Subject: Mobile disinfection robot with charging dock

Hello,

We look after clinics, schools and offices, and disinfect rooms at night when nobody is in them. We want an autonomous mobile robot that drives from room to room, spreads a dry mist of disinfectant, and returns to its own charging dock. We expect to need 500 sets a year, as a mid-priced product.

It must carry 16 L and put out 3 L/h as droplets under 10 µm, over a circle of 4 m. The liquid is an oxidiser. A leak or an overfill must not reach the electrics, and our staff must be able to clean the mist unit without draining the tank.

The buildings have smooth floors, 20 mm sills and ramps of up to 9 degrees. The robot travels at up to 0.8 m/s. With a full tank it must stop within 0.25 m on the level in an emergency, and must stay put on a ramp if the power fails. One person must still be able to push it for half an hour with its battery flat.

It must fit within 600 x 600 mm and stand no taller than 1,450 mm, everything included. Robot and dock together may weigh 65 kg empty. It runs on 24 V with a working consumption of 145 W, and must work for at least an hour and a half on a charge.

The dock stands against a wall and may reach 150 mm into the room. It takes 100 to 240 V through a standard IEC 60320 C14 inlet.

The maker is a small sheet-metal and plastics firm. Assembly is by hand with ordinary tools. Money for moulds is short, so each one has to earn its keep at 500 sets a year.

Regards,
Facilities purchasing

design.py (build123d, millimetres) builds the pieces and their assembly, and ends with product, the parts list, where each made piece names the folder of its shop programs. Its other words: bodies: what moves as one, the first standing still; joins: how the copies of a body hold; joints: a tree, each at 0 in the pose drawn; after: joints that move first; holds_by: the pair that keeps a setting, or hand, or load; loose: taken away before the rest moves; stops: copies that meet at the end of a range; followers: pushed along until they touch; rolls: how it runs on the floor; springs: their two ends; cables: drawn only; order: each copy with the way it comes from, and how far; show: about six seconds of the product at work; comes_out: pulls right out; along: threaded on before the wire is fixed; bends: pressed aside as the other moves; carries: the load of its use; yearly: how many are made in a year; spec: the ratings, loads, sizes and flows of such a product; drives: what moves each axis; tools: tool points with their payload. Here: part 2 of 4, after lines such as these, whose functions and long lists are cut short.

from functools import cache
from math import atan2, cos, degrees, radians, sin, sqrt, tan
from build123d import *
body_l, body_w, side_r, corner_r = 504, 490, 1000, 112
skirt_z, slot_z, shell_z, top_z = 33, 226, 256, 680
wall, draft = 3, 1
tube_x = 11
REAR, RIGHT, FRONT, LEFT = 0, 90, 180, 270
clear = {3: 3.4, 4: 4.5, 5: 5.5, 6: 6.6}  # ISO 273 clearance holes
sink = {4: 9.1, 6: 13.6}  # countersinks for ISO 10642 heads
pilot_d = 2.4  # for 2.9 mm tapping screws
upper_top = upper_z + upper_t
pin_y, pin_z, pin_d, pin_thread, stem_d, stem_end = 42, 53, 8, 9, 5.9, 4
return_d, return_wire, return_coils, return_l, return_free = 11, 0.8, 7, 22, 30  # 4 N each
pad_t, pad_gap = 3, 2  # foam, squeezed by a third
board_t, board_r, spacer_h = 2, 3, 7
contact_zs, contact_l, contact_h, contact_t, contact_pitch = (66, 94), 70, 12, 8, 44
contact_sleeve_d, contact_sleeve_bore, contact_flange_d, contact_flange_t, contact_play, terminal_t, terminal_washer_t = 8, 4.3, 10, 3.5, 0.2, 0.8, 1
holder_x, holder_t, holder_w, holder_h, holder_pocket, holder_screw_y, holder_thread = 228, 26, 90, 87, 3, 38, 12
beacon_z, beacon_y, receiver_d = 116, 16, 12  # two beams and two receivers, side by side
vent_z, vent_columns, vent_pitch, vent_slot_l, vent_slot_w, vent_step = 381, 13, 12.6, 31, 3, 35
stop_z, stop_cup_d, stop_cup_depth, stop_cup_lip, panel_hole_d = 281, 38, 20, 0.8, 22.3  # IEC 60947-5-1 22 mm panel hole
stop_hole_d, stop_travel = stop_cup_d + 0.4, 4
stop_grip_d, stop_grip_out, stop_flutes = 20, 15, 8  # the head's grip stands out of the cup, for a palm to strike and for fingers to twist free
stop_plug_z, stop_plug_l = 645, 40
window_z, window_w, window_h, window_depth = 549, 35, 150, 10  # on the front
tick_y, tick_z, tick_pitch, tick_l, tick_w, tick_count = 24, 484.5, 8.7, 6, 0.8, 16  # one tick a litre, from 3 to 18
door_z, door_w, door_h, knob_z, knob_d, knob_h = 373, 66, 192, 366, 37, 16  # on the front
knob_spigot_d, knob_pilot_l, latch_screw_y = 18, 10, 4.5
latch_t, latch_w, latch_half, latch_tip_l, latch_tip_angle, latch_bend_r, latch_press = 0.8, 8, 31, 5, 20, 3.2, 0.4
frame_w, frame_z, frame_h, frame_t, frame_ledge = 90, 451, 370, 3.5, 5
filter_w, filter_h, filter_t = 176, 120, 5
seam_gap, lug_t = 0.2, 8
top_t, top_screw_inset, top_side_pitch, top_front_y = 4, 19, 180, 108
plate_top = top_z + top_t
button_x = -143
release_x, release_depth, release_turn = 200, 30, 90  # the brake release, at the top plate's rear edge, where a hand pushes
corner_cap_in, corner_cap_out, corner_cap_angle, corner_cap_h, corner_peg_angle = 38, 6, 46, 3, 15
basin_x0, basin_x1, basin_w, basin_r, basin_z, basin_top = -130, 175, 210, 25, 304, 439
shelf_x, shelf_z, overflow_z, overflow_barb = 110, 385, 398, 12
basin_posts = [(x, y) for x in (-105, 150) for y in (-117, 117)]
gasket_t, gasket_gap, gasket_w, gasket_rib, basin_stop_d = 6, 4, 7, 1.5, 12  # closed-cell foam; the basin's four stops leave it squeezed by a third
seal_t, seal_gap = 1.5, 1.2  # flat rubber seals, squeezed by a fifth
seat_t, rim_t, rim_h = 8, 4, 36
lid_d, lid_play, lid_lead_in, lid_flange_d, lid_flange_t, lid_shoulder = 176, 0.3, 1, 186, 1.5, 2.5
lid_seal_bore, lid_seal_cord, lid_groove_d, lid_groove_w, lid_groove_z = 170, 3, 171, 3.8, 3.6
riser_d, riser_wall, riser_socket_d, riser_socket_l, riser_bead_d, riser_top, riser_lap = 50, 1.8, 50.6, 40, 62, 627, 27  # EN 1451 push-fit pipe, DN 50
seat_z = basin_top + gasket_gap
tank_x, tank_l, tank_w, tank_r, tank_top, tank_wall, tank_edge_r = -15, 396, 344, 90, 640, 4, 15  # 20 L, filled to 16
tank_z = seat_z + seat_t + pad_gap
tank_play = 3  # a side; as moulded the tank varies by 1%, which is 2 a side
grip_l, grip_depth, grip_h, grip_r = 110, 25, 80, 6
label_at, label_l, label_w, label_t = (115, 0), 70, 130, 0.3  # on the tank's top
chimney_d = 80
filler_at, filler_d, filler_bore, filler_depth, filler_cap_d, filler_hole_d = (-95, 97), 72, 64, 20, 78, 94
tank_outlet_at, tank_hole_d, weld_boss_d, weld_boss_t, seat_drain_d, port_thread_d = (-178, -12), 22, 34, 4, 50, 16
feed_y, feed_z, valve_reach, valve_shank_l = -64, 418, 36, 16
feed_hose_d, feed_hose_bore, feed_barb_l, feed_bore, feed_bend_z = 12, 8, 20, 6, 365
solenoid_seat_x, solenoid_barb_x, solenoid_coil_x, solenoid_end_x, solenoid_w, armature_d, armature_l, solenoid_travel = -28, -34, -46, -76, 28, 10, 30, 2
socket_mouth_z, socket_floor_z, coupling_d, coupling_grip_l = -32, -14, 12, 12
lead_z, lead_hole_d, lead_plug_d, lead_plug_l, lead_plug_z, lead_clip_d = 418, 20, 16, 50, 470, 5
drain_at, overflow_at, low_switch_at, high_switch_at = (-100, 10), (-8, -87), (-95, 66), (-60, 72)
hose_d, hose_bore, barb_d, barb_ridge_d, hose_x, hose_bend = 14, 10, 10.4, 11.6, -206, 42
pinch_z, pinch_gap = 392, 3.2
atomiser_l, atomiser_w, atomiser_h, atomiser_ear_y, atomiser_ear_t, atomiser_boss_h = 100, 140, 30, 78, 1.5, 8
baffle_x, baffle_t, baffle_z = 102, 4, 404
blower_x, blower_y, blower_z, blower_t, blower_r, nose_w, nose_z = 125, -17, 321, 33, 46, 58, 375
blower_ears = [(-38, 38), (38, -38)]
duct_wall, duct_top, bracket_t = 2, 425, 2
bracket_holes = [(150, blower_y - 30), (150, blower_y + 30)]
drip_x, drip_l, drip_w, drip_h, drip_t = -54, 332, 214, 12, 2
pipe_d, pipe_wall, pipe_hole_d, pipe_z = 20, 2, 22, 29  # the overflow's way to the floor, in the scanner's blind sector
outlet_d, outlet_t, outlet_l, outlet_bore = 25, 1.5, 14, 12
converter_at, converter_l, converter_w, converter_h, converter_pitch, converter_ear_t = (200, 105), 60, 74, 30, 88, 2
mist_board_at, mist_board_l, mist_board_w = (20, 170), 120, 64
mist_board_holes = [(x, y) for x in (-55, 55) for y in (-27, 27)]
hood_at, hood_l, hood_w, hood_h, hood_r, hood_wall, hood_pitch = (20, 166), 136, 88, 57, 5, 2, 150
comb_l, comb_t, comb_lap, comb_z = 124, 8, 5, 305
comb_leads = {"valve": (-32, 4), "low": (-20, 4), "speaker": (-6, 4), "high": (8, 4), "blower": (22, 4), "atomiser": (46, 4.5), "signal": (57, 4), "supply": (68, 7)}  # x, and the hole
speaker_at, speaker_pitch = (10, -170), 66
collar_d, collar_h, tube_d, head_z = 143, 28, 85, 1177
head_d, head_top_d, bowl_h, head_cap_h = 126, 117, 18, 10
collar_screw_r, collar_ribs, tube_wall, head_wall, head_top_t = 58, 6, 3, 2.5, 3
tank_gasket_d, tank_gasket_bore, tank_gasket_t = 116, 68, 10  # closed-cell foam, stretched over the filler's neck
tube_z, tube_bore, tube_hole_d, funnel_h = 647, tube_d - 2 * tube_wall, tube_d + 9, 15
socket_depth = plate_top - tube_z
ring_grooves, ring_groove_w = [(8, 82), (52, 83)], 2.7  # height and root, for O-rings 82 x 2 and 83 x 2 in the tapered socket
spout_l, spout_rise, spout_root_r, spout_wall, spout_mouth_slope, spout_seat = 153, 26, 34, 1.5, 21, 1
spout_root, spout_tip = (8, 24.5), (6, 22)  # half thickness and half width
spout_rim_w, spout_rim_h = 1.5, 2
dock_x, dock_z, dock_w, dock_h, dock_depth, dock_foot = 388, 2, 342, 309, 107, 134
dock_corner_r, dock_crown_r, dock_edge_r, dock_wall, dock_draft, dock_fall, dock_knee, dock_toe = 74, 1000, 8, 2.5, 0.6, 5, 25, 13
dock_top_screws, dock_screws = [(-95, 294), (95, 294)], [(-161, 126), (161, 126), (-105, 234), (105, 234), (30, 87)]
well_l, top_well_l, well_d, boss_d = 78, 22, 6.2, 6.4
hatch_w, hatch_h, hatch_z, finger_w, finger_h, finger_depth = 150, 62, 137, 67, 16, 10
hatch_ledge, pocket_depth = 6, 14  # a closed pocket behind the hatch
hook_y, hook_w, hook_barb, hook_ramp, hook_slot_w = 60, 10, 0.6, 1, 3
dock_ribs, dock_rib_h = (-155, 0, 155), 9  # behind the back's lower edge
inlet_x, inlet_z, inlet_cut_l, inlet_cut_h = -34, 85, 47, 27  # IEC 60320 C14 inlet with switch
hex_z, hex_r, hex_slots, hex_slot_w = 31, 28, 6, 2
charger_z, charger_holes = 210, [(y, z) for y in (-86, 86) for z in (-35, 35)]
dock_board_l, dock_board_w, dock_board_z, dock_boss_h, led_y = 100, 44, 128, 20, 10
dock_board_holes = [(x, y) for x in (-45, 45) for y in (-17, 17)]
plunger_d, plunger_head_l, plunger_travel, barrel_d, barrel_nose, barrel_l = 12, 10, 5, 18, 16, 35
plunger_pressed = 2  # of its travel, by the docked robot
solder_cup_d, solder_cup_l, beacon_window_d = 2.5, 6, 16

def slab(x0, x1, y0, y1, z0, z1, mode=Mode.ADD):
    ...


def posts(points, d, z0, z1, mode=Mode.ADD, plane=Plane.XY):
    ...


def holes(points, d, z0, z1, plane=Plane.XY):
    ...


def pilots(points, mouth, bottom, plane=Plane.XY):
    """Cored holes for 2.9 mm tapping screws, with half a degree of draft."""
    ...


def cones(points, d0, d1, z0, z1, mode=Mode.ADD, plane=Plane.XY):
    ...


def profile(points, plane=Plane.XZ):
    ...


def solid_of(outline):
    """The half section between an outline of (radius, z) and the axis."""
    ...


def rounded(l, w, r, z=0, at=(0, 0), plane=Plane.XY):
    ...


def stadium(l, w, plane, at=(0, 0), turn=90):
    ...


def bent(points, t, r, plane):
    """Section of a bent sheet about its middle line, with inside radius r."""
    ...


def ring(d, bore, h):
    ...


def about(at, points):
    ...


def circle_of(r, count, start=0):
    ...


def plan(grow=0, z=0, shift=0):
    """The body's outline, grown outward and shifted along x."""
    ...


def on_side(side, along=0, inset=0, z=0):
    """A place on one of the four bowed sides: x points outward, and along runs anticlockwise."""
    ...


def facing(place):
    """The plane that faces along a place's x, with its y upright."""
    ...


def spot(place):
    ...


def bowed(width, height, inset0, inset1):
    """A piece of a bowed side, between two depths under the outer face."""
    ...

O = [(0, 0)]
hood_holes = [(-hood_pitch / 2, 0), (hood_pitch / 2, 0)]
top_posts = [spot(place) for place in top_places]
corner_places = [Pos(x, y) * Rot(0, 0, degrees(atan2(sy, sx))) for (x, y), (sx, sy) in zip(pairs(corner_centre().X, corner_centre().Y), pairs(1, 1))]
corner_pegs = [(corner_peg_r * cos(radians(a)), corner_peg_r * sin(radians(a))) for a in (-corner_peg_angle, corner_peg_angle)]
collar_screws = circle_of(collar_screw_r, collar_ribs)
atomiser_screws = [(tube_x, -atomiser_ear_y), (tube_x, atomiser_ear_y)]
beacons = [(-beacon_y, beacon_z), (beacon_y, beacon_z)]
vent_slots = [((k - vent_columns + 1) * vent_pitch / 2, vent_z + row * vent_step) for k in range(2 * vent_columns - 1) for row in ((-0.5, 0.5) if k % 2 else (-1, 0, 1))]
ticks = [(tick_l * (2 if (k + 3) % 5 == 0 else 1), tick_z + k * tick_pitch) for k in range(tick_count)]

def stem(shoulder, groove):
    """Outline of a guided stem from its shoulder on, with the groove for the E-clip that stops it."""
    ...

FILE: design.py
def make_ring_terminal():
    with BuildPart() as part:
        posts(O, 9, 0, terminal_t)
        slab(0, 10, -2.5, 2.5, 0, terminal_t)
        slab(7, 14, -2.5, 2.5, 0, 5)
        holes(O, 4.3, 0, terminal_t)
    return part.part


def make_dock_receiver():
    with BuildPart() as part:
        revolve(profile([(0, -3), (8, -3), (8, 0), (receiver_d / 2, 0), (receiver_d / 2, holder_t - 1), (4, holder_t), (0, holder_t)]))
    return part.part


# ---------------------------------------------------------------- mist unit

basin_h, shelf_h = basin_top - basin_z, shelf_z - basin_z
basin_l, basin_middle = basin_x1 - basin_x0, ((basin_x0 + basin_x1) / 2, 0)
basin_flange = basin_l + 20, basin_w + 46, 14
gasket_inside, gasket_outside = [(basin_l + 2 * g, basin_w + 2 * g, basin_r + g) for g in (gasket_rib - wall, gasket_rib - wall + gasket_w)]
duct_x = blower_x + blower_t / 2
atomiser_gland = (40, 58)
# Two ports in the basin's leaning walls, both above the overflow: on the outer face, with x pointing inward
feed_port = Pos(basin_x0 + (basin_top - feed_z) * tan(radians(draft)), feed_y, feed_z) * Rot(0, -draft, 0)
lead_port = Pos(tube_x + atomiser_gland[0], basin_w / 2 - (basin_top - lead_z) * tan(radians(draft)), lead_z) * Rot(0, 0, -90) * Rot(0, -draft, 0)
basin_ports = [(facing(Pos(0, 0, -basin_z) * port), d) for port, d in ((feed_port, port_thread_d + 0.5), (lead_port, lead_hole_d))]


def basin_body(inset):
    """The stepped tub, less inset: a deep well under the chimney, and a shelf over the blower."""
    lean, step = (basin_h - inset) * tan(radians(draft)), shelf_h * tan(radians(draft))
    size = basin_l - 2 * inset, basin_w - 2 * inset, basin_r - inset
    with BuildPart() as part:
        loft([rounded(size[0] - 2 * lean, size[1] - 2 * lean, size[2] - lean, inset, basin_middle), rounded(*size, basin_h, basin_middle)], ruled=True)
        fillet(part.edges().group_by(Axis.Z)[0], 7 - inset)
        with BuildSketch(Plane.XZ) as recess:
            Polygon((shelf_x - inset - step, -1), (basin_x1 + 9, -1), (basin_x1 + 9, shelf_h + inset), (shelf_x - inset, shelf_h + inset), align=None)
            fillet(recess.vertices().group_by(Axis.Y)[-1].sort_by(Axis.X)[0], 2 + inset)
        extrude(amount=basin_w, both=True, mode=Mode.SUBTRACT)
    return part.part


def basin_moulding():
    pipe_h = overflow_z - basin_z
    with BuildPart() as part:
        add(basin_body(0))
        extrude(rounded(*basin_flange, basin_h - wall, basin_middle), wall)
        extrude(rounded(*gasket_inside, basin_h, basin_middle), gasket_gap / 2)
        add(basin_body(wall), mode=Mode.SUBTRACT)
        extrude(rounded(basin_l - 2 * wall, basin_w - 2 * wall, basin_r - wall, basin_h, basin_middle), gasket_gap / 2, mode=Mode.SUBTRACT)
        posts(basin_posts, basin_stop_d, basin_h, basin_h + gasket_gap)
        holes(basin_posts, clear[6], basin_h - wall, basin_h + gasket_gap)
        cones(atomiser_screws, 8.4, 8, wall, wall + atomiser_boss_h)
        holes(atomiser_screws, 3, wall - 0.5, wall + atomiser_boss_h)
        cones([overflow_at], 14.4, 12.6, wall, pipe_h)
        cones([overflow_at], barb_d - 0.2, barb_d + 0.1, -overflow_barb, 0)
        cones([overflow_at], 6.6, 8.6, -overflow_barb, pipe_h, Mode.SUBTRACT)
        holes([drain_at], 16.2, 0, wall)
        holes([low_switch_at, high_switch_at], 8.2, 0, wall)
        extrude(rounded(blower_t + 0.6, nose_w + 0.6, 2, shelf_h, (duct_x, 0)), wall, mode=Mode.SUBTRACT)
    return part.part


def make_basin():
    with BuildPart() as part:
        add(basin_moulding())
        for plane, d in basin_ports:
            holes(O, d, -1, wall + 1, plane)
    return part.part


def make_basin_gasket():
    with BuildPart() as part:
        extrude(rounded(*gasket_outside, 0, basin_middle), gasket_t)
        extrude(rounded(*gasket_inside, 0, basin_middle), gasket_t, mode=Mode.SUBTRACT)
    return part.part


def make_air_duct():
    """Sits on the blower's nose, and rises through the basin's shelf above the overflow level."""
    rise, w = duct_top - shelf_z, duct_wall
    with BuildPart() as part:
        extrude(rounded(blower_t + 0.4, nose_w + 0.4, 2), rise, taper=draft)
        extrude(rounded(blower_t + 1 + 2 * w, nose_w + 1 + 2 * w, 2.5), nose_z - shelf_z - 6, taper=-0.6)
        extrude(rounded(blower_t + 0.4 - 2 * w, nose_w + 0.4 - 2 * w, 1.5, -w), rise + w, taper=draft, mode=Mode.SUBTRACT)
        extrude(rounded(blower_t + 0.4, nose_w + 0.4, 0.6, -w), nose_z - shelf_z - 6 + w, taper=-0.6, mode=Mode.SUBTRACT)
    return part.part


def make_blower_case():
    """About its axis; +z is the inlet side and +y points up."""
    top = nose_z - blower_z
    with BuildPart() as part:
        posts(O, 2 * blower_r, 0, blower_t)
        slab(-blower_y - nose_w / 2, -blower_y + nose_w / 2, 0, top, 0, blower_t)
        for x, y in blower_ears:
            extrude(stadium(22, 10, Plane.XY, (x * 0.9, y * 0.9), -45), 6)
        holes(O, 2 * blower_r - 4, 2, blower_t - 2)
        slab(-blower_y - nose_w / 2 + 2, -blower_y + nose_w / 2 - 2, 0, top, 2, blower_t - 2, Mode.SUBTRACT)
        holes(O, 62, blower_t - 2, blower_t)
        holes(blower_ears, clear[4], 0, 6)
        revolve(profile([(0, 2), (14, 2), (14, 4), (4, 4), (4, 12), (6, 12), (6, 14), (0, 14)]))
    return part.part


def make_blower_wheel():
    with BuildPart() as part:
        posts(O, 76, 0, 2)
        posts(O, 34, 2, 16)
        with BuildSketch(Plane.XY.offset(2)):
            with PolarLocations(33.5, 18):
                Rectangle(9, 1.2, rotation=25)
        extrude(amount=23)
        holes(O, 8.1, 0, 8)
        holes(O, 12.4, 7.95, 10.2)
    return part.part


bracket_h = blower_z + blower_r - upper_top
bracket_line = [(36, bracket_t / 2), (-bracket_t / 2, bracket_t / 2), (-bracket_t / 2, bracket_h - 3)]
bracket_ears = [(x, blower_z - upper_top + y) for x, y in blower_ears]


def make_blower_bracket():
    with BuildPart() as part:
        extrude(bent(bracket_line, bracket_t, bracket_t, Plane.XZ), blower_r, both=True)
        holes([(x - blower_x, y - blower_y) for x, y in bracket_holes], clear[4], 0, bracket_t)
        holes(bracket_ears, clear[4], -bracket_t, 0, Plane.YZ)
    return part.part


def drip_body(inset, height=drip_h):
    grown = [((z - drip_h) * tan(radians(10)) - inset, z) for z in (inset, height)]
    with BuildPart() as part:
        loft([rounded(drip_l + 2 * g, drip_w + 2 * g, 20 + g, z) for g, z in grown], ruled=True)
        fillet(part.edges().group_by(Axis.Z)[0], 6 - inset)
    return part.part


drip_hole = (overflow_at[0] - drip_x, overflow_at[1])
pipe_bore = pipe_d - 2 * pipe_wall


def make_drip_tray():
    with BuildPart() as part:
        add(drip_body(0))
        add(drip_body(drip_t), mode=Mode.SUBTRACT)
        holes([drip_hole], pipe_bore, 0, drip_t)
    return part.part


outlet_r = pipe_bore / 2 - 0.05
outlet_outline = [(outlet_r - 0.5, -outlet_l), (outlet_r, 0.5 - outlet_l), (outlet_r, 0), (outlet_d / 2, 0), (outlet_d / 2, outlet_t)]


def make_tray_outlet():
    """Bonded through the tray's floor into the down pipe; the overflow hose ends in its mouth."""
    with BuildPart() as part:
        revolve(solid_of(outlet_outline))
        holes(O, outlet_bore, -outlet_l, outlet_t)
    return part.part


def make_down_pipe():
    """Leads overflow and drips past the electrics, and out under the robot."""
    return ring(pipe_d, pipe_bore, upper_top - pipe_z)


converter_plugs = {"in": (-10, -23), "out": (-10, 23)}


def make_converter():
    with BuildPart() as part:
        extrude(rounded(converter_l, converter_w, 3), converter_h)
        extrude(rounded(20, converter_pitch + 12, 4), converter_ear_t)
        with BuildSketch(Plane.XY.offset(converter_h)):
            with Locations((14, 0)), GridLocations(6, 0, 4, 1):
                Rectangle(3, converter_w)
        extrude(amount=-5, mode=Mode.SUBTRACT)
        for at in converter_plugs.values():
            extrude(rounded(10, 14, 1, converter_h, at), 8)
        holes([(0, -converter_pitch / 2), (0, converter_pitch / 2)], clear[4], 0, converter_ear_t)
    return part.part


def make_atomiser():
    """Six 20 mm ceramic discs under retaining rings, a level probe and a potted lead that ends in a sealed plug."""
    discs = [(x, y) for x in (-22, 18) for y in (-44, 0, 44)]
    with BuildPart() as part:
        extrude(rounded(atomiser_l, atomiser_w, 8), atomiser_h)
        extrude(stadium(2 * atomiser_ear_y + 12, 14, Plane.XY), atomiser_ear_t)
        holes([(0, -atomiser_ear_y), (0, atomiser_ear_y)], clear[4], 0, atomiser_ear_t)
        posts(discs, 27, atomiser_h, atomiser_h + 2)
        holes(discs, 20, atomiser_h - 2, atomiser_h + 2)
        posts([(40, -22)], 8, atomiser_h, atomiser_h + 24)
        cones([atomiser_gland], 11, 8, atomiser_h, atomiser_h + 12)
    return part.part


def make_lead_grommet():
    """Pushed out, it leaves a hole that the atomiser's plug passes. Its slit is left out"""
    r, bore = lead_hole_d / 2 + 0.3, 2.25
    with BuildPart() as part:
        revolve(profile([(bore, -3), (r - 1, -3), (r + 0.8, 0), (r, 0), (r, wall), (r + 3, wall), (r + 3, wall + 2), (bore, wall + 2)]))
    return part.part


lead_plug_rise = lead_plug_d / 2 + 2


def make_atomiser_plug():
    """Plug and socket, mated; the socket's arrowhead clip snaps into the tank's rim."""
    r, axis = lead_clip_d / 2, [(0, lead_plug_rise)]
    with BuildPart() as part:
        revolve(solid_of([(r - 1, -rim_t - 3), (r + 0.4, -rim_t - 0.1), (r - 0.1, -rim_t - 0.1), (r - 0.1, 0), (6, 0), (6, 5)]))
        posts(axis, lead_plug_d, -lead_plug_l / 2, lead_plug_l / 2, plane=Plane.YZ)
    return part.part


def make_level_switch(rise):
    with BuildPart() as part:
        revolve(profile([(0, -10), (4, -10), (4, 0), (9, 0), (9, 4), (4, 4), (4, rise), (12, rise), (12, rise + 22), (4, rise + 22), (4, rise + 28), (7, rise + 28), (7, rise + 30), (0, rise + 30)]))
    return part.part


elbow_drop = 21


def make_drain_elbow():
    """Screwed into its nut from below; the hose barb points to -x."""
    with BuildPart() as part:
        posts(O, 16, 0, 10)
        posts(O, 24, -3, 0)
        posts(O, 14, -elbow_drop - 7, -3)
        posts([(0, -elbow_drop)], hose_bore, -22, 0, plane=Plane.YZ)
        cones([(0, -elbow_drop)], hose_bore - 1, barb_ridge_d, -28, -22, plane=Plane.YZ)
        holes(O, 8, -elbow_drop - 4, 10)
        holes([(0, -elbow_drop)], 7, -28, 0, Plane.YZ)
    return part.part


hose_z, hose_top = basin_z - seal_gap - elbow_drop, seat_z - 8


def make_drain_hose():
    with BuildPart() as part:
        with BuildLine(Plane.XZ) as path:
            FilletPolyline((drain_at[0] - 10, hose_z), (hose_x, hose_z), (hose_x, hose_top), radius=hose_bend)
        with BuildSketch(Plane(origin=path.line @ 0, z_dir=path.line % 0)):
            Circle(hose_d / 2)
            Circle(hose_bore / 2, mode=Mode.SUBTRACT)
        sweep(path=path.line)
    return part.part


def make_hose_clip():
    return ring(hose_d + 2, hose_d - 0.6, 6)


def make_pinch_clamp():
    """A ratchet clamp, drawn shut: it is opened once the hose's end hangs outside."""
    with BuildPart() as part:
        extrude(rounded(26, 34, 5, -11, plane=Plane.YZ), 22)
        extrude(rounded(22, 30, 3, -11, plane=Plane.YZ), 22, mode=Mode.SUBTRACT)
        for s in (-1, 1):
            extrude(profile([(s * 11, -5), (s * pinch_gap / 2, -1), (s * pinch_gap / 2, 1), (s * 11, 5)], Plane.YZ), 11, both=True)
            holes(O, hose_d + 0.5, s * 14, s * 17)
    return part.part


peg_r, ridge_r = hose_bore / 2, barb_ridge_d / 2
peg_outline = [(peg_r - 0.5, -26), (ridge_r, -20), (ridge_r, -19), (peg_r, -19), (peg_r, -8), (8, -8), (8, 0), (3.95, 0), (3.95, 6.5), (3.4, 7)]


def make_hose_peg():
    """Plugs the drain hose and holds its end above the liquid."""
    with BuildPart() as part:
        revolve(solid_of(peg_outline))
    return part.part


def make_overflow_hose():
    with BuildPart() as part:
        revolve(profile([(hose_bore / 2, 0), (hose_d / 2, 0), (hose_d / 2, -23), (3, -41), (1, -41), (hose_bore / 2, -23)]))
    return part.part


seat_l, seat_w, seat_r = tank_l + 2 * tank_play, tank_w + 2 * tank_play, tank_r + tank_play


def make_tank_seat():
    """Top of the basin, and floor of the pan that the tank stands in. The atomiser lifts out through its middle; spills leave by the hole round the tank's outlet, over the drip tray."""
    with BuildPart() as part:
        extrude(rounded(seat_l, seat_w, seat_r, at=(tank_x, 0)), seat_t)
        holes([(tube_x, 0)], lid_d, 0, seat_t)
        cones([(tube_x, 0)], lid_d, lid_d + 2 * lid_lead_in, seat_t - lid_lead_in, seat_t, Mode.SUBTRACT)
        holes([tank_outlet_at], seat_drain_d, 0, seat_t)
        holes([(hose_x, drain_at[1])], 8, 0, seat_t)
        with Locations(*[(x, y, seat_t) for x, y in basin_posts]):
            CounterSinkHole(clear[6] / 2, sink[6] / 2, seat_t, 90)
    return part.part


rim_x, rim_y = (seat_l + rim_t) / 2, (seat_w + rim_t) / 2
rim_line = [(rim_x, seam_gap / 2), (rim_x, rim_y), (-rim_x, rim_y), (-rim_x, -rim_y), (rim_x, -rim_y), (rim_x, -seam_gap / 2)]


def make_tank_rim():
    """Welded all round the seat's edge and along its own seam. It takes the tank's side loads, and catches what runs off it."""
    with BuildPart() as part:
        extrude(bent(rim_line, rim_t, seat_r, Plane.XY), rim_h, dir=(0, 0, 1))
        holes([(0, lead_plug_z - seat_z)], lead_clip_d, -seat_w, 0, Plane.XZ)
    return part.part


lid_r, lid_h, riser_bore = (lid_d - lid_play) / 2, seat_t + lid_flange_t, riser_d - 2 * riser_wall
lid_outside = [(lid_r - 0.5, 0), (lid_r, 0.5), (lid_r, seat_t), (lid_flange_d / 2, seat_t), (lid_flange_d / 2, lid_h)]

lid_inside = [(riser_d / 2 + 0.6, lid_h), (riser_d / 2 + 0.1, lid_h - 0.5), (riser_d / 2 + 0.1, lid_shoulder), (riser_bore / 2, lid_shoulder), (riser_bore / 2, 0)]


def make_basin_lid():
    """Plugs the seat over the discs, and pulls out by its riser once the tank is off."""
    with BuildPart() as part:
        revolve(profile(lid_outside + lid_inside))
        with Locations((0, 0, lid_groove_z - lid_groove_w / 2)):
            add(ring(lid_d, lid_groove_d, lid_groove_w), mode=Mode.SUBTRACT)
    return part.part


riser_l = riser_top - seat_z - lid_shoulder


def make_riser_pipe():
    """About its mouth. It takes the mist through the tank's chimney without touching it; the collar's spigot slides in its socket."""
    w, socket, bead = riser_wall, riser_socket_d / 2, riser_bead_d / 2
    outside = [(riser_d / 2, -riser_l), (riser_d / 2, -riser_socket_l - 5), (socket + w, -riser_socket_l), (socket + w, -12), (bead, -12), (bead, 0)]
    inside = [(socket + 2, 0), (socket, -2), (socket, -3), (bead - w, -3), (bead - w, -10), (socket, -10), (socket, -riser_socket_l), (riser_bore / 2, -riser_socket_l - 5), (riser_bore / 2, -riser_l)]
    with BuildPart() as part:
        revolve(profile(outside + inside))
    return part.part


def make_riser_seal():
    back, lip = riser_bead_d / 2 - riser_wall, riser_d / 2 - 0.7
    with BuildPart() as part:
        revolve(profile([(back, -3.5), (lip + 2, -3.5), (lip, -7), (lip, -8.5), (lip + 2, -9.5), (back, -9.5)]))
    return part.part


def make_baffle():
    """Welded under the seat; it turns the air down across the liquid."""
    half, height = basin_w / 2 - wall - 3, seat_z - baffle_z
    with BuildPart() as part:
        with BuildSketch() as outline:
            with Locations((0, -height / 2)):
                Rectangle(2 * half, height)
            fillet(outline.vertices().group_by(Axis.Y)[0], 6)
        extrude(amount=baffle_t)
    return part.part


mat_x0, mat_x1 = [tank_x + s * (tank_l / 2 - tank_edge_r) for s in (-1, 1)]
mat_y, mat_r, mat_hole_d = tank_w / 2 - tank_edge_r, tank_r - tank_edge_r, lid_flange_d + 4
mat_notch_x, mat_notch_y0, mat_notch_y1 = tank_outlet_at[0] + seat_drain_d / 2, tank_outlet_at[1] - seat_drain_d / 2, tank_outlet_at[1] + seat_drain_d / 2


def make_tank_mat():
    """Its notch lets the gutter round it drain."""
    with BuildPart() as part:
        extrude(rounded(mat_x1 - mat_x0, 2 * mat_y, mat_r, at=(tank_x, 0)), pad_gap)
        holes([(tube_x, 0)], mat_hole_d, 0, pad_gap)
        slab(mat_x0, mat_notch_x, mat_notch_y0, mat_notch_y1, 0, pad_gap, Mode.SUBTRACT)
    return part.part


# The float valve, about its upright axis, at the height of its inlet
float_z, float_d, float_h, float_travel = -54, 50, 36, 6
orifice_d, lip_z, chamber_d, chamber_z, valve_foot, valve_outlet_z, valve_top = 4, 11, 14, -8, -11, 8, 22
valve_pad_d, valve_pad_t, valve_pad_press, gallery_x, gallery_z = 10, 2, 0.25, -14, 17.5
valve_pad_z = lip_z + valve_pad_press - valve_pad_t


def make_feed_valve():
    """Its shank passes through the basin's front wall. A gallery leads up and over to the 4 mm orifice, which ends in a lip over the chamber that guides the float's plunger."""
    end, flange = -valve_reach - valve_shank_l, wall + seal_gap - valve_reach
    room = [(4.2, valve_foot), (4.2, chamber_z), (chamber_d / 2, chamber_z), (chamber_d / 2, lip_z + 2), (orifice_d / 2 + 1.5, lip_z + 2), (orifice_d / 2 + 0.5, lip_z),
            (orifice_d / 2, lip_z), (orifice_d / 2, gallery_z)]
    with BuildPart() as part:
        posts(O, 20, valve_foot, valve_top)
        slab(gallery_x - 6, 0, -7, 7, -7, valve_top)
        posts(O, 12, flange, gallery_x, plane=Plane.YZ)
        posts(O, 24, flange, flange + 3, plane=Plane.YZ)
        posts(O, port_thread_d, end, flange, plane=Plane.YZ)
        revolve(solid_of(room), mode=Mode.SUBTRACT)
        holes(O, feed_bore, end, gallery_x, Plane.YZ)
        slab(gallery_x - 3, gallery_x + 3, -4, 4, -4, gallery_z, Mode.SUBTRACT)
        slab(gallery_x - 3, 3, -4, 4, gallery_z - 2.5, gallery_z + 2.5, Mode.SUBTRACT)
        holes([(0, valve_outlet_z)], 5, -12, 12, Plane.XZ)
    return part.part


def make_feed_float():
    """Float and plunger. The tank's head pushes on the pad with 0.03 N; the float answers that 31 mm over the discs, and with 0.02 N more for each further mm."""
    with BuildPart() as part:
        posts(O, float_d, 0, float_h)
        fillet(part.edges().filter_by(GeomType.CIRCLE), 6)
        posts(O, 8, float_h, valve_pad_z - float_z)
        posts(O, chamber_d - 0.4, chamber_z + float_travel - float_z, valve_pad_z - float_z - 4)
        posts(O, valve_pad_d, valve_pad_z - float_z - 4, valve_pad_z - float_z)
    return part.part


def make_feed_seal():
    with BuildPart() as part:
        posts(O, valve_pad_d, 0, valve_pad_t)
    return part.part


def feed_barb(root):
    """A barb for the feed hose, pointing down from its root."""
    r, tip = feed_hose_bore / 2, root - feed_barb_l
    with BuildPart() as part:
        revolve(solid_of([(r - 0.3, tip), (r + 0.5, tip + 5), (r, tip + 5), (r, root)]))
    return part.part


def make_feed_solenoid():
    """An angle valve, about the basin's port; its swivel nut goes on the float valve's shank. It is shut unless its coil is fed."""
    half, inlet = solenoid_w / 2, (solenoid_barb_x, 0)
    with BuildPart() as part:
        with BuildSketch(Plane.YZ.offset(-7)):
            RegularPolygon(11, 6, major_radius=False)
        extrude(amount=-13)
        slab(solenoid_coil_x, -20, -half, half, -half, half)
        extrude(rounded(solenoid_w + 2, solenoid_w + 2, 5, solenoid_end_x, plane=Plane.YZ), solenoid_coil_x - solenoid_end_x)
        with Locations(inlet):
            add(feed_barb(-half))
        holes(O, port_thread_d, -valve_shank_l, 0, Plane.YZ)
        holes(O, feed_bore, solenoid_seat_x, 0, Plane.YZ)
        holes(O, armature_d + 10, solenoid_seat_x - 12, solenoid_seat_x, Plane.YZ)
        holes(O, armature_d + 0.2, solenoid_seat_x - armature_l - solenoid_travel, solenoid_seat_x, Plane.YZ)
        holes([inlet], feed_bore, -half - feed_barb_l, 0)
    return part.part


def make_solenoid_armature():
    """Drawn shut. Its FKM diaphragm and its 3 N closing spring are left out"""
    with BuildPart() as part:
        posts(O, armature_d, solenoid_seat_x - armature_l, solenoid_seat_x, plane=Plane.YZ)
    return part.part


def make_weld_boss():
    with BuildPart() as part:
        posts(O, weld_boss_d, -weld_boss_t, 0)
        posts(O, tank_hole_d - 0.1, 0, tank_wall)
        holes(O, port_thread_d, -weld_boss_t, tank_wall)
    return part.part


socket_seat_z, coupling_latch_z = -weld_boss_t - seal_gap, socket_mouth_z + 3


def make_tank_socket():
    """About the tank's underside; its thumb latch faces the drain door. The poppet that shuts it when the plug is out, and its strainer, are left out"""
    with BuildPart() as part:
        posts(O, port_thread_d, socket_seat_z, tank_wall - 1)
        with BuildSketch(Plane.XY.offset(socket_seat_z)):
            RegularPolygon(11, 6, major_radius=False)
        extrude(amount=-6)
        posts(O, 21, socket_mouth_z, socket_seat_z)
        slab(-15, 0, -6, 6, socket_mouth_z + 1, socket_mouth_z + 11)
        holes(O, feed_bore, socket_mouth_z, tank_wall)
        holes(O, coupling_d - 1, socket_mouth_z, socket_floor_z)
        holes(O, coupling_d, socket_mouth_z, coupling_latch_z)
        holes(O, coupling_d, coupling_latch_z + 1.5, socket_floor_z)
    return part.part


coupling_root = socket_mouth_z - coupling_grip_l


def make_feed_coupling():
    r, groove = coupling_d / 2 - 0.02, (coupling_latch_z - 0.2, coupling_latch_z + 1.5)
    with BuildPart() as part:
        revolve(solid_of([(9, coupling_root), (9, socket_mouth_z), (r, socket_mouth_z), (r, groove[0]), (r - 0.5, groove[0]), (r - 0.5, groove[1]), (r, groove[1]), (r, socket_floor_z - 2), (r - 1, socket_floor_z)]))
        add(feed_barb(coupling_root))
        holes(O, feed_bore, coupling_root - feed_barb_l, socket_floor_z)
    return part.part


feed_hose_ends = [Vector(*tank_outlet_at, tank_z + coupling_root - 1), (feed_port * Pos(solenoid_barb_x, 0, -solenoid_w / 2 - 11)).position + Vector(0, 0, 10)]


def make_feed_hose():
    """A slack U, which takes up wherever the tank stands."""
    first, last = feed_hose_ends
    a, b = [Vector(p.X, p.Y, feed_bend_z) for p in feed_hose_ends]
    with BuildPart() as part:
        with BuildLine() as path:
            Line(first, a)
            TangentArc(a, b, tangent=(0, 0, -1))
            Line(b, last)
        with BuildSketch(Plane(origin=first)):
            Circle(feed_hose_d / 2)
            Circle(feed_hose_bore / 2, mode=Mode.SUBTRACT)
        sweep(path=path.line)
    return part.part


tank_h, neck_top = tank_top - tank_z, plate_top - 2 - tank_z


def tank_grip(side, inset):
    """The room for a hand in one side of the tank; it is open downward, the way the mould leaves."""
    lean, at = 2 * grip_h * tan(radians(2 * draft)), (tank_x, side * tank_w / 2)
    l, w, r = grip_l + 2 * inset, 2 * (grip_depth + inset), 2 * grip_r + inset
    with BuildPart() as part:
        loft([rounded(l + lean, w + lean, r + lean / 2, -1, at), rounded(l, w, r, grip_h + inset, at)], ruled=True)
        fillet(part.edges().group_by(Axis.Z)[-1], grip_r + inset)
    return part.part


def tank_body(inset):
    """The tank's outside, less inset: parted at half height, with two hand grips, a chimney and a filler neck."""
    middle, lean = tank_h / 2, (tank_h / 2 - inset) * tan(radians(draft))
    l, w, r, at = tank_l - 2 * inset, tank_w - 2 * inset, tank_r - inset, (tank_x, 0)
    low, high, flue, neck, crown = inset, tank_h - inset, chimney_d / 2 + inset, filler_d / 2 - inset, neck_top + 8 - inset
    with BuildPart() as part:
        loft([rounded(l - 2 * lean, w - 2 * lean, r - lean, low, at), rounded(l, w, r, middle, at), rounded(l - 2 * lean, w - 2 * lean, r - lean, high, at)], ruled=True)
        ends = part.edges().group_by(Axis.Z)
        fillet(ends[0] + ends[-1], tank_edge_r - inset)
        for side in (-1, 1):
            add(tank_grip(side, inset), mode=Mode.SUBTRACT)
            fillet(part.edges(Select.NEW), grip_r - inset)
        cones([filler_at], 2 * neck, 2 * neck - 2, high, crown)
        cones([(tube_x, 0)], 2 * flue, 2 * (flue - lean), low, middle, Mode.SUBTRACT)
        cones([(tube_x, 0)], 2 * (flue - lean), 2 * flue, middle, high, Mode.SUBTRACT)
        rims = part.edges().filter_by(GeomType.CIRCLE).filter_by(lambda e: e.is_closed)
        fillet(rims.filter_by(lambda e: abs(e.arc_center.Z - crown) < 0.01 or abs(e.radius - flue) < 0.01), 6 - inset)
        fillet(part.edges().filter_by(GeomType.CIRCLE).filter_by(lambda e: e.is_closed and abs(e.radius - neck) < 0.01), 3 + inset)
    return part.part


def make_tank():
    with BuildPart() as part:
        add(tank_body(0))
        add(tank_body(tank_wall), mode=Mode.SUBTRACT)
        holes([filler_at], filler_d + 10, neck_top, neck_top + 10)
        holes([filler_at], filler_bore, neck_top - filler_depth, neck_top)
        holes([tank_outlet_at], tank_hole_d, -1, tank_wall + 1)
    return part.part


def make_tank_label():
    """Tells staff to lift the full tank in twos. Its print is left out"""
    with BuildPart() as part:
        extrude(rounded(label_l, label_w, 4), label_t)
    return part.part


def make_filler_cap():
    """A soft, vented bung with a sealing bead and a finger bar, flush with the top plate."""
    r, depth = filler_bore / 2, filler_depth
    bead = [(r - 0.1, -12), (r + 0.5, -10), (r + 0.5, -8), (r, -6.5)]
    with BuildPart() as part:
        revolve(profile([(0, -depth), (r - 1, -depth), *bead, (r + 0.1, -2), (filler_cap_d / 2, -2), (filler_cap_d / 2, 0), (r - 2, 0), (r - 2.6, 2 - depth), (0, 2 - depth)]))
        extrude(profile([(-1.5, 1 - depth), (1.5, 1 - depth), (1.2, -0.5), (-1.2, -0.5)]), r - 1.5, both=True)
        holes([(12, 0)], 1.5, -depth, 2 - depth)
    return part.part


def make_tank_gasket():
    """Grips the filler's neck. The top plate pushes it down the neck and it slides under the plate, so it shuts the gap however the tank has shrunk."""
    return ring(tank_gasket_d, tank_gasket_bore, tank_gasket_t)


def make_mist_board():
    with BuildPart() as part:
        extrude(rounded(mist_board_l, mist_board_w, board_r), board_t)
        holes(mist_board_holes, 3.2, 0, board_t)
    return part.part


def hood_body(inset):
    with BuildPart() as part:
        extrude(rounded(hood_l - 2 * inset, hood_w - 2 * inset, hood_r - inset), hood_h - inset, taper=draft)
        fillet(part.edges().group_by(Axis.Z)[-1], 3 - inset)
    return part.part


def make_board_hood():
    """Shuts the mist board off from drips and from the blower's air. The leads leave through the foam comb behind its doorway."""
    half, top = comb_l / 2 - comb_lap, hood_h - hood_wall - comb_lap
    with BuildPart() as part:
        add(hood_body(0))
        extrude(stadium(hood_pitch + 14, 14, Plane.XY, turn=0), hood_wall)
        add(hood_body(hood_wall), mode=Mode.SUBTRACT)
        extrude(profile([(-half, 0), (half, 0), (half - 3, top), (3 - half, top)]), hood_w, dir=(0, -1, 0), mode=Mode.SUBTRACT)
        holes(hood_holes, clear[4], 0, hood_wall)
    return part.part


comb_h = hood_h - hood_wall + 1
comb_holes = [(d, (x - hood_at[0], comb_z - upper_top)) for x, d in comb_leads.values()]


def make_lead_comb():
    """The hood presses it on the deck. Each lead goes in by a slit from the top edge, which is left out"""
    with BuildPart() as part:
        extrude(rounded(comb_l, comb_h, 1, at=(0, comb_h / 2)), comb_t)
        for d, centre in comb_holes:
            holes([centre], d, 0, comb_t)
    return part.part


def make_speaker():
    with BuildPart() as part:
        extrude(rounded(54, 54, 8), 22)
        extrude(stadium(speaker_pitch + 10, 12, Plane.XY, turn=0), 2)
        cones(O, 46, 16, 0, 6, Mode.SUBTRACT)
        holes([(-speaker_pitch / 2, 0), (speaker_pitch / 2, 0)], clear[3], 0, 2)
    return part.part


# ---------------------------------------------------------------- upper shell and top

def make_shell():
    """One sheet, wrapped hot round a form; its seam lies in the middle of the right side."""
    front = facing(on_side(FRONT))
    with BuildPart() as part:
        extrude(plan(0, shell_z), top_z - shell_z)
        extrude(plan(-wall, shell_z), top_z - shell_z, mode=Mode.SUBTRACT)
        slab(-seam_gap / 2, seam_gap / 2, 0, body_w, shell_z, top_z, Mode.SUBTRACT)
        slots = [stadium(vent_slot_l, vent_slot_w, facing(on_side(REAR, along, -1, z))).face() for along, z in vent_slots]
        extrude(slots, -wall - 2, mode=Mode.SUBTRACT)
        holes([(0, stop_z)], stop_hole_d, -6, 1, facing(on_side(REAR)))
        extrude(stadium(window_h, window_w, front, (0, window_z)), 6, both=True, mode=Mode.SUBTRACT)
        extrude(rounded(door_w, door_h, 5, 0, (0, door_z), front), 6, both=True, mode=Mode.SUBTRACT)
        marks = [rounded(length, tick_w, 0.1, plane=facing(on_side(FRONT, tick_y + length / 2, 0.3, z))).face() for length, z in ticks]
        extrude(marks, 1, mode=Mode.SUBTRACT)
    return part.part


def make_seam_strip():
    with BuildPart() as part:
        extrude(rounded(30, top_z - upper_top - 20, 3), wall)
    return part.part


def make_shell_lug():
    """Bonded inside the shell's top edge, and clamped between a post and the top plate."""
    with BuildPart() as part:
        with BuildSketch() as outline:
            with Locations((top_screw_inset - side_r, 0)):
                Circle(side_r - wall)
            Polygon((-10, -12), (top_screw_inset, -30), (top_screw_inset, 30), (-10, 12), align=None, mode=Mode.INTERSECT)
            fillet(outline.vertices().group_by(Axis.X)[0], 5)
        extrude(amount=lug_t)
        holes(O, 6, 0, lug_t)
    return part.part


frame_back = wall + frame_t


def make_front_frame():
    """Bonded behind the shell: the recess of the level window, and the ledge of the drain door."""
    window = (0, window_z - frame_z)
    with BuildPart() as part:
        add(bowed(frame_w, frame_h, wall, frame_back))
        loft([stadium(window_h + g, window_w + g, Plane.YZ.offset(-x), window) for g, x in ((5, wall + 1), (2, window_depth))], ruled=True)
        loft([stadium(window_h + g, window_w + g, Plane.YZ.offset(-x), window) for g, x in ((0.5, wall - 0.5), (-7, window_depth))], ruled=True, mode=Mode.SUBTRACT)
        extrude(rounded(door_w - 2 * frame_ledge, door_h - 2 * frame_ledge, 5, 0, (0, door_z - frame_z), Plane.YZ), -window_depth, mode=Mode.SUBTRACT)
    return part.part


def make_level_pane():
    with BuildPart() as part:
        extrude(stadium(window_h + 2, window_w + 2, Plane.XY), 2)
    return part.part


door_outline = door_w - 1, door_h - 1, 4.5


def make_drain_door():
    with BuildPart() as part:
        add(bowed(door_w + 10, door_h + 10, 0, wall))
        extrude(rounded(*door_outline, plane=Plane.YZ), 10, both=True, mode=Mode.INTERSECT)
        holes([(0, knob_z - door_z)], knob_spigot_d + 0.4, -10, 1, Plane.YZ)
    return part.part


latch_depth = frame_back + (door_w / 2 - frame_ledge) ** 2 / (2 * side_r) - latch_press
latch_screws = [(-latch_screw_y, 0), (latch_screw_y, 0)]
knob_outline = [(knob_spigot_d / 2 - 0.3, -latch_depth), (knob_spigot_d / 2, 0.3 - latch_depth), (knob_spigot_d / 2, 0), (knob_d / 2 - 1, 0), (knob_d / 2, 1),
                (knob_d / 2, knob_h - 1.5), (knob_d / 2 - 1.5, knob_h)]


def make_door_knob():
    """Captive in the door, and the handle that lifts it out; a quarter turn frees its latch."""
    with BuildPart() as part:
        revolve(solid_of(knob_outline))
        holes(latch_screws, pilot_d, -latch_depth, knob_pilot_l - latch_depth)
    return part.part


latch_tip = (latch_half + latch_tip_l * cos(radians(latch_tip_angle)), latch_t / 2 + latch_tip_l * sin(radians(latch_tip_angle)))
latch_line = [(-latch_tip[0], latch_tip[1]), (-latch_half, latch_t / 2), (latch_half, latch_t / 2), latch_tip]


def make_door_latch():
    """A leaf spring across the doorway; its turned-up tips ride onto the back of the frame."""
    with BuildPart() as part:
        extrude(bent(latch_line, latch_t, latch_bend_r, Plane.XZ), latch_w / 2, both=True)
        posts(O, knob_spigot_d, 0, latch_t)
        holes(latch_screws, 3, 0, latch_t)
    return part.part


def make_air_filter():
    middle = side_r - wall - filter_t / 2
    angle = degrees(filter_w / middle)
    with BuildPart() as part:
        with BuildSketch(Plane(Pos(-side_r, 0, 0) * Rot(0, 0, -angle / 2) * Plane.XZ.location)):
            with Locations((middle, 0)):
                Rectangle(filter_t, filter_h)
        revolve(axis=Axis((-side_r, 0, 0), (0, 0, 1)), revolution_arc=angle)
    return part.part


def make_stop_cup():
    r = stop_cup_d / 2
    with BuildPart() as part:
        revolve(profile([(0, stop_cup_lip), (r + 1, stop_cup_lip), (r + 1, 0), (r, 0), (r, 0.5 - stop_cup_depth), (r - 0.5, -stop_cup_depth), (0, -stop_cup_depth)]))
        holes(O, stop_cup_d - 4, wall - stop_cup_depth, 1)
        holes(O, panel_hole_d, -stop_cup_depth, 0)
    return part.part


def make_stop_button():
    with BuildPart() as part:
        revolve(profile([(0, -32), (10, -32), (10, -12), (11, -12), (11, 0), (13, 0), (13, 2), (7.05, 2), (7.05, -2), (8.1, -2), (8.1, -4 - stop_travel), (0, -4 - stop_travel)]))
    return part.part


def make_stop_head():
    top = stop_cup_depth - wall + stop_grip_out
    with BuildPart() as part:
        revolve(solid_of([(8, -4), (8, -2), (7, -2), (7, 7), (14, 7), (14, 11), (stop_grip_d / 2, 14), (stop_grip_d / 2, top - 1.5), (stop_grip_d / 2 - 1.5, top)]))
        holes(circle_of(stop_grip_d / 2 + 1, stop_flutes), 4, top - stop_grip_out, top)
    return part.part


def make_stop_plug():
    """One parts the lead of power button and brake release, so that the top plate lifts away, and one the stop button's, so that the shell does."""
    with BuildPart() as part:
        slab(-8, 8, -8, 8, -2, 0)
        slab(-stop_plug_l / 2, stop_plug_l / 2, -6, 6, -12, -2)
    return part.part


def make_power_button():
    with BuildPart() as part:
        revolve(profile([(0, -28), (10, -28), (10, -12), (11, -12), (11, 0), (14, 0), (14, 1.5), (12.5, 3), (9.5, 3), (9.5, 1.5), (8.5, 1.5), (8.5, 2.5), (0, 2.5)]))
    return part.part


def make_top_plate():
    with BuildPart() as part:
        extrude(plan(), top_t)
        holes([(tube_x, 0)], tube_hole_d, 0, top_t)
        holes([filler_at], filler_hole_d, 0, top_t)
        holes([(button_x, 0), (release_x, 0)], panel_hole_d, 0, top_t)
        holes(about((tube_x, 0), collar_screws), clear[3] + 0.6, 0, top_t)
        holes([spot(place * Pos(x, y)) for place in corner_places for x, y in corner_pegs], 4.2, 0, top_t)
        with Locations(*[(x, y, top_t) for x, y in top_posts]):
            CounterSinkHole(clear[4] / 2, sink[4] / 2, top_t, 90)
    return part.part


def make_corner_cap():
    """A ribbed pad that follows a corner of the top plate."""
    inner, outer = corner_r - corner_cap_in, corner_r - corner_cap_out
    ribs = [inner + (outer - inner) * k / 4 for k in (1, 2, 3)]
    section = [(inner, 0), (outer, 0), (outer, 0.8), (outer - 2, corner_cap_h)]
    for r in ribs[::-1]:
        section += [(r + 1.3, corner_cap_h), (r + 0.8, corner_cap_h - 1), (r - 0.8, corner_cap_h - 1), (r - 1.3, corner_cap_h)]
    with BuildPart() as part:
        revolve(profile(section + [(inner + 2, corner_cap_h)], Plane.XZ.rotated((0, 0, -corner_cap_angle / 2))), revolution_arc=corner_cap_angle)
        posts(corner_pegs, 4, -3, 0)
    return part.part


socket_lean = (collar_h + socket_depth) * tan(radians(0.55))
socket_r = tube_d / 2 + 0.1
funnel_z, spigot_end = -socket_depth - funnel_h, riser_top - riser_lap - plate_top


def make_collar():
    """The tube's socket narrows to a spigot that slides in the riser, so condensate runs past the joint. The bosses stand on the top plate, and the rim on its seal."""
    r, lean, bore, w, spigot = collar_d / 2, collar_h * tan(radians(draft)), tube_bore / 2, head_wall, riser_d / 2
    inside = [(socket_r + socket_lean, collar_h), (socket_r, -socket_depth), (bore, -socket_depth), (spigot + 0.15 - w, funnel_z), (spigot - 0.2 - w, spigot_end)]
    outside = [(spigot - 1.2, spigot_end), (spigot - 0.1, spigot_end + 4), (spigot + 0.2, funnel_z - 1), (bore + 1, -socket_depth - w), (socket_r + w, -socket_depth - w), (socket_r + socket_lean + w, collar_h - w)]
    with BuildPart() as part:
        revolve(profile([(r, seal_gap), (r - lean, collar_h), *inside, *outside, (r - lean - w, collar_h - w), (r - w, seal_gap)]))
        fillet(part.edges().filter_by(GeomType.CIRCLE).group_by(Axis.Z)[-1], 1.2)
        for k in range(collar_ribs):
            across = Plane.YZ.offset(socket_r + w - 0.5)
            rib = profile([(-0.6, seal_gap), (0.6, seal_gap), (0.85, collar_h - w), (-0.85, collar_h - w)], Plane(Rot(0, 0, k * 360 / collar_ribs) * across.location))
            extrude(rib, r - socket_r - 2 * w + 1)
        cones(collar_screws, boss_d, boss_d + 0.6, 0, collar_h - w)
        pilots(collar_screws, 0, collar_h - w)
    return part.part


collar_seal_d, collar_seal_bore = collar_d - 1, 2 * collar_screw_r + boss_d + 0.6


def make_collar_seal():
    """Lies round the collar's bosses, which centre it."""
    return ring(collar_seal_d, collar_seal_bore, seal_t)


def make_mist_tube():
    r, bore, length, half = tube_d / 2, tube_bore / 2, head_z - tube_z, ring_groove_w / 2
    grooves = [point for z, root in ring_grooves for point in ((r, z - half), (root / 2, z - half), (root / 2, z + half), (r, z + half))]
    with BuildPart() as part:
        revolve(profile([(bore, 0), (r - 1, 0), (r, 2), *grooves, (r, length), (bore, length)]))
    return part.part


def make_head_bowl():
    r, seat, rim, w = tube_d / 2, tube_bore / 2 - 0.03, head_d / 2, head_wall
    with BuildPart() as part:
        revolve(profile([(seat - w - 0.4, -20), (seat - 0.8, -20), (seat - 0.18, -18), (seat, 0), (r, 0), (rim, bowl_h - 1), (rim, bowl_h), (rim - w - 0.3, bowl_h), (rim - w - 1.1, bowl_h + 2),
                         (rim - w - 2.2, bowl_h + 2), (rim - w - 2.6, bowl_h - 1), (r - 1, w), (seat - w + 0.2, w - 0.5)]))
    return part.part


def spout_section(half, z, inset=0):
    with BuildSketch(Plane.XY.offset(z)) as sketch:
        Ellipse(half[0] - inset, half[1] - inset)
    return sketch.sketch


def spout_body(inset, past=25):
    """The flattened cone that a spout is cut from."""
    ends = [(z, [a + (b - a) * z / spout_l for a, b in zip(spout_root, spout_tip)]) for z in (-past, spout_l + past)]
    with BuildPart() as part:
        loft([spout_section(half, z, inset) for z, half in ends], ruled=True)
    return part.part


spout_foot = Plane(origin=(0, 0, 0), z_dir=(-cos(radians(spout_rise)), 0, sin(radians(spout_rise))))
spout_mouth = Plane(origin=(0, 0, spout_l), z_dir=(-cos(radians(spout_rise + spout_mouth_slope)), 0, sin(radians(spout_rise + spout_mouth_slope))))


def make_spout():
    """Along its own axis; +x is its underside."""
    with BuildPart() as part:
        add(spout_body(0))
        add(spout_body(spout_wall, 26), mode=Mode.SUBTRACT)
        split(bisect_by=spout_foot, keep=Keep.TOP)
        split(bisect_by=spout_mouth, keep=Keep.BOTTOM)
    return part.part


def make_head_cap():
    """Each spout sits in a low rim."""
    rim, top, w, stretch = head_d / 2, head_top_d / 2, head_wall, 1 / sin(radians(spout_rise))
    seat, rim_top = (spout_root[0] * stretch + 1.6, spout_root[1] + 0.4), Plane.XY.offset(head_cap_h + spout_rim_h)
    with BuildPart() as part:
        revolve(profile([(rim, 0), (rim, 1), (top, head_cap_h), (0, head_cap_h), (0, head_cap_h - head_top_t), (top - 1, head_cap_h - head_top_t), (rim - w - 0.1, 0)]))
        with BuildSketch(rim_top):
            with PolarLocations(spout_root_r + 1, 4, 45):
                Ellipse(seat[0] + spout_rim_w, seat[1] + spout_rim_w)
        extrude(amount=-spout_rim_h)
        with BuildSketch(rim_top):
            with PolarLocations(spout_root_r + 1, 4, 45):
                Ellipse(*seat)
        extrude(amount=-spout_seat, mode=Mode.SUBTRACT)
        with BuildSketch(rim_top):
            with PolarLocations(spout_root_r, 4, 45):
                Ellipse((spout_root[0] - spout_wall) * stretch, spout_root[1] - spout_wall)
        extrude(amount=-head_top_t - spout_rim_h, mode=Mode.SUBTRACT)
    return part.part


# ---------------------------------------------------------------- dock, about the middle of its back's lower edge

dock_front = dock_wall - dock_depth


def dock_outline(inset):
    half, top, r, crown = dock_w / 2 - inset, dock_h - inset, dock_corner_r - inset, dock_crown_r - inset
    shoulder = top - crown + sqrt(crown ** 2 - half ** 2)
    with BuildSketch(Plane.YZ) as sketch:
        with BuildLine():
            Polyline((-half, shoulder), (-half, inset), (half, inset), (half, shoulder))
            ThreePointArc((half, shoulder), (0, top), (-half, shoulder))
        make_face()
        fillet(sketch.vertices().group_by(Axis.Y)[-1], r)
    return sketch.sketch


def dock_body(inset):
    """The housing's outside, less inset: an arched slab whose top falls, and whose foot flares, toward the robot."""
    half, reach, front, toe = dock_w / 2 - inset, dock_foot + 5, inset - dock_depth, inset - dock_foot
    lean, floor = reach * tan(radians(dock_draft)), inset * (1 + dock_foot / dock_wall * tan(radians(dock_draft)))
    with BuildPart() as part:
        extrude(profile([(0, -half), (0, half), (-reach, half - lean), (-reach, lean - half)], Plane.XY.offset(-5)), dock_h + 10, dir=(0, 0, 1))
        with Locations(Pos(0, 0, dock_h - inset) * Rot(0, -dock_fall, 0) * Pos(0, 0, inset - dock_crown_r) * Rot(0, 90, 0)):
            Cylinder(dock_crown_r - inset, 4 * reach, mode=Mode.INTERSECT)
        fillet(part.edges().filter_by(lambda e: abs(e.center().Y) > half - lean - 1 and e.center().Z > dock_h - 50 and e.length < dock_w / 2), dock_corner_r - inset)
        with BuildSketch(Plane.XZ) as side:
            knee, nose = (front, dock_knee - 0.7 * inset), (toe, dock_toe - 0.7 * inset)
            Polygon((0, inset), (0, dock_h + 1), (front, dock_h + 1), knee, nose, (toe, floor), align=None)
            fillet(side.vertices().sort_by_distance(knee)[0], 20 + inset)
            fillet(side.vertices().sort_by_distance(nose)[0], 12 - inset)
        extrude(amount=dock_w, both=True, mode=Mode.INTERSECT)
        rim = part.edges().filter_by(lambda e: e.bounding_box().max.X < front + 0.1 and e.bounding_box().max.Z > floor + 0.5 and (abs(e.center().Y) > dock_w / 4 or e.center().Z > dock_h / 2))
        fillet(rim, dock_edge_r - inset)
    return part.part


dock_side = Plane.XZ.offset(dock_w / 2 + 1)
barrel_holes = [(0, z - dock_z) for z in contact_zs]
charger_bosses = about((0, charger_z), charger_holes)
dock_board_bosses = about((0, dock_board_z), dock_board_holes)
charger_boss_h = 10


def dock_side_openings():
    """The mains inlet's cut-out and the three fields of slots of the hexagonal vent."""
    pitch, skew = hex_r * sin(radians(60)) / hex_slots, tan(radians(30))
    with BuildSketch(dock_side) as sketch:
        with Locations((inlet_x, inlet_z)):
            RectangleRounded(inlet_cut_l, inlet_cut_h, 1)
        with Locations((inlet_x, hex_z)), PolarLocations(0, 3):
            with Locations(*[((k + 0.6) * pitch * skew - hex_r / 2 - 0.6, (k + 0.6) * pitch) for k in range(hex_slots)]):
                SlotOverall(hex_r - 2.4, hex_slot_w)
    return sketch.sketch


def dock_bosses():
    """The bosses on the front wall and under the top, with their pilot holes, and the ribs on the floor; they end half a wall under the skin."""
    with BuildPart() as part:
        cones(dock_top_screws, boss_d + 0.6, boss_d - 0.9, dock_front - 1, -top_well_l, plane=Plane.YZ)
        for y, z in dock_top_screws:
            extrude(profile([(-top_well_l, y - 0.7), (-top_well_l, y + 0.7), (dock_front, y + 1.5), (dock_front, y - 1.5)], Plane.XY.offset(z)), 12, dir=(0, 0, 1))
        pilots(dock_top_screws, -top_well_l, -top_well_l - 24, Plane.YZ)
        for y in dock_ribs:
            loft([profile([(y - half, 0), (y + half, 0), (y + half, dock_rib_h + half), (y - half, dock_rib_h + half)], Plane.YZ.offset(x))
                  for x, half in ((-dock_wall - 0.1, 0.5), (-dock_foot, 1.7))], ruled=True)
        for points, top in ((dock_screws, -well_l), (charger_bosses, dock_front + charger_boss_h), (dock_board_bosses, dock_front + dock_boss_h)):
            cones(points, boss_d + 0.6, boss_d, dock_front - 1, top, plane=Plane.YZ)
            pilots(points, top, dock_front + 0.5, Plane.YZ)
        add(dock_body(dock_wall / 2), mode=Mode.INTERSECT)
    return part.part


def make_dock_housing():
    with BuildPart() as part:
        add(dock_body(0))
        add(dock_body(dock_wall), mode=Mode.SUBTRACT)
        add(dock_bosses())
        holes(barrel_holes, barrel_d + 0.1, -dock_depth, dock_front, Plane.YZ)
        holes(about((0, -dock_z), beacons), beacon_window_d, -dock_depth, dock_front, Plane.YZ)
        extrude(dock_side_openings(), -6, mode=Mode.SUBTRACT)
    return part.part

pocket_w, pocket_h, finger_top = hatch_w - 2 * hatch_ledge, hatch_h - 2 * hatch_ledge, hatch_z + hatch_h / 2 + finger_h


def make_dock_back():
    """The hatch covers a closed pocket, which only the slots for its hooks pierce; the finger recess runs down behind the hatch."""
    w, reach = dock_wall, finger_h + hatch_ledge + 2
    with BuildPart() as part:
        extrude(dock_outline(w + 0.4), w, dir=(-1, 0, 0))
        extrude(rounded(hatch_w + 2 * w, hatch_h + 2 * w, 3, -w, (0, hatch_z), Plane.YZ), -w)
        hollows = (pocket_w, pocket_h, hatch_z, pocket_depth), (finger_w, reach, finger_top - reach / 2, finger_depth)
        for width, height, z, depth in hollows:
            extrude(rounded(width + 2 * w, height + 2 * w, 3, -w, (0, z), Plane.YZ), -depth, taper=draft)
        extrude(rounded(hatch_w, hatch_h, 1, 0, (0, hatch_z), Plane.YZ), -w, mode=Mode.SUBTRACT)
        for width, height, z, depth in hollows:
            extrude(rounded(width, height, 1, 0, (0, z), Plane.YZ), -depth, taper=draft, mode=Mode.SUBTRACT)
        for s in (-1, 1):
            extrude(rounded(hook_slot_w, hook_w + 1.5, 0.3, -pocket_depth, (s * (hook_y + 0.05 - hook_slot_w / 2), hatch_z), Plane.YZ), -w, mode=Mode.SUBTRACT)
        for points, depth in ((dock_screws, well_l), (dock_top_screws, top_well_l)):
            lean = 2 * depth * tan(radians(dock_draft))
            cones(points, well_d + 3.2, well_d + 3.2 + lean, -depth, -w, plane=Plane.YZ)
            cones(points, well_d, well_d + lean, w - depth, 0, Mode.SUBTRACT, Plane.YZ)
            holes(points, 3.2, -depth, 0, Plane.YZ)
    return part.part


hook_l = pocket_depth + dock_wall


def make_dock_hatch():
    """Its face is z = 0; two hooks snap behind the pocket's floor, and their ramps let go at a pull of 5 to 10 N."""
    with BuildPart() as part:
        extrude(rounded(hatch_w - 1, hatch_h - 1, 1), -dock_wall)
        for s in (-1, 1):
            crest = -hook_l - hook_ramp
            hook = [(hook_y, -1), (hook_y, -hook_l), (hook_y + hook_barb, crest), (hook_y + hook_barb, crest - 0.5), (hook_y - 0.4, crest - 3), (hook_y - 1.05, crest - 3), (hook_y - 1.45, -1)]
            extrude(profile([(s * x, z) for x, z in hook]), hook_w / 2, both=True)
    return part.part


def make_mains_inlet():
    """IEC 60320 C14 inlet with a rocker switch; two barbs catch behind the wall."""
    l, h = inlet_cut_l - 0.4, inlet_cut_h - 0.4
    with BuildPart() as part:
        extrude(rounded(52, 30, 2), 2)
        extrude(rounded(l, h, 1), -26)
        for s in (-1, 1):
            extrude(profile([(s * l / 2, -dock_wall - 0.1), (s * (l / 2 + 0.7), -dock_wall - 0.1), (s * l / 2, -dock_wall - 5)]), 5, both=True)
        extrude(profile([(-20, -12), (-8, -12), (-4, -7), (-4, 7), (-8, 12), (-20, 12)], Plane.XY.offset(2)), 17, dir=(0, 0, -1), mode=Mode.SUBTRACT)
        for x, y in ((-14, -7), (-14, 7), (-10, 0)):
            slab(x - 2, x + 2, y - 1, y + 1, -15, -2)
        extrude(profile([(-9, 2), (9, 2), (9, 6), (0, 3.5), (-9, 3)], Plane.YZ.offset(13)), 6, both=True)
    return part.part


def make_charger():
    with BuildPart() as part:
        extrude(rounded(160, 97, 3), 32)
        extrude(rounded(184, 82, 3), 1.5)
        holes(charger_holes, clear[3], 0, 1.5)
    return part.part


def make_dock_board():
    with BuildPart() as part:
        extrude(rounded(dock_board_l, dock_board_w, board_r), board_t)
        holes(dock_board_holes, 3.2, 0, board_t)
    return part.part


def make_beacon_window():
    with BuildPart() as part:
        posts(O, beacon_window_d - 0.1, 0, 2)
    return part.part


plunger_out = dock_x - dock_depth - barrel_nose - (holder_x + holder_t - holder_pocket + contact_t)
barrel_floor = plunger_head_l - plunger_out + return_l


def make_contact_barrel():
    r = barrel_d / 2
    with BuildPart() as part:
        revolve(profile([(0, 0), (r + 2, 0), (r + 3, 1), (r + 3, barrel_nose), (r, barrel_nose), (r, barrel_l - 0.5), (r - 0.5, barrel_l), (0, barrel_l)]))
        holes(O, plunger_d + 0.2, 0, barrel_floor)
        holes(O, 6, 0, barrel_l)
    return part.part


plunger_shoulder = plunger_head_l + return_l - plunger_travel + plunger_pressed
plunger_groove = plunger_out + barrel_l + plunger_pressed


def make_contact_plunger():
    r = plunger_d / 2
    with BuildPart() as part:
        revolve(profile([(0, 0), (r - 1.5, 0), (r, 1.5), (r, plunger_head_l), (pin_d / 2, plunger_head_l), *stem(plunger_shoulder, plunger_groove)]))
        holes(O, solder_cup_d, plunger_groove + stem_end - solder_cup_l, plunger_groove + stem_end)
    return part.part


# ---------------------------------------------------------------- standard parts

def shank(d, length):
    return [(0, -length), (0.4 * d, -length), (d / 2, 0.1 * d - length)]


@cache
def button_screw(d, length):
    """ISO 7380"""
    r, h, key = {3: (2.85, 1.65, 2), 4: (3.8, 2.2, 2.5), 6: (5.25, 3.3, 4)}[d]
    with BuildPart() as part:
        revolve(profile([*shank(d, length), (d / 2, 0), (r, 0), (r, 0.15 * h), (0.9 * r, 0.4 * h), (0.48 * r, h), (0, h)]))
        with BuildSketch(Plane.XY.offset(h)):
            RegularPolygon(key / 2, 6, major_radius=False)
        extrude(amount=-0.6 * h, mode=Mode.SUBTRACT)
    return part.part


@cache
def cap_screw(d, length):
    """ISO 4762"""
    r, key = {4: (3.5, 3), 6: (5, 5)}[d]
    with BuildPart() as part:
        revolve(profile([*shank(d, length), (d / 2, 0), (r, 0), (r, 0.9 * d), (0.9 * r, d), (0, d)]))
        with BuildSketch(Plane.XY.offset(d)):
            RegularPolygon(key / 2, 6, major_radius=False)
        extrude(amount=-0.55 * d, mode=Mode.SUBTRACT)
    return part.part
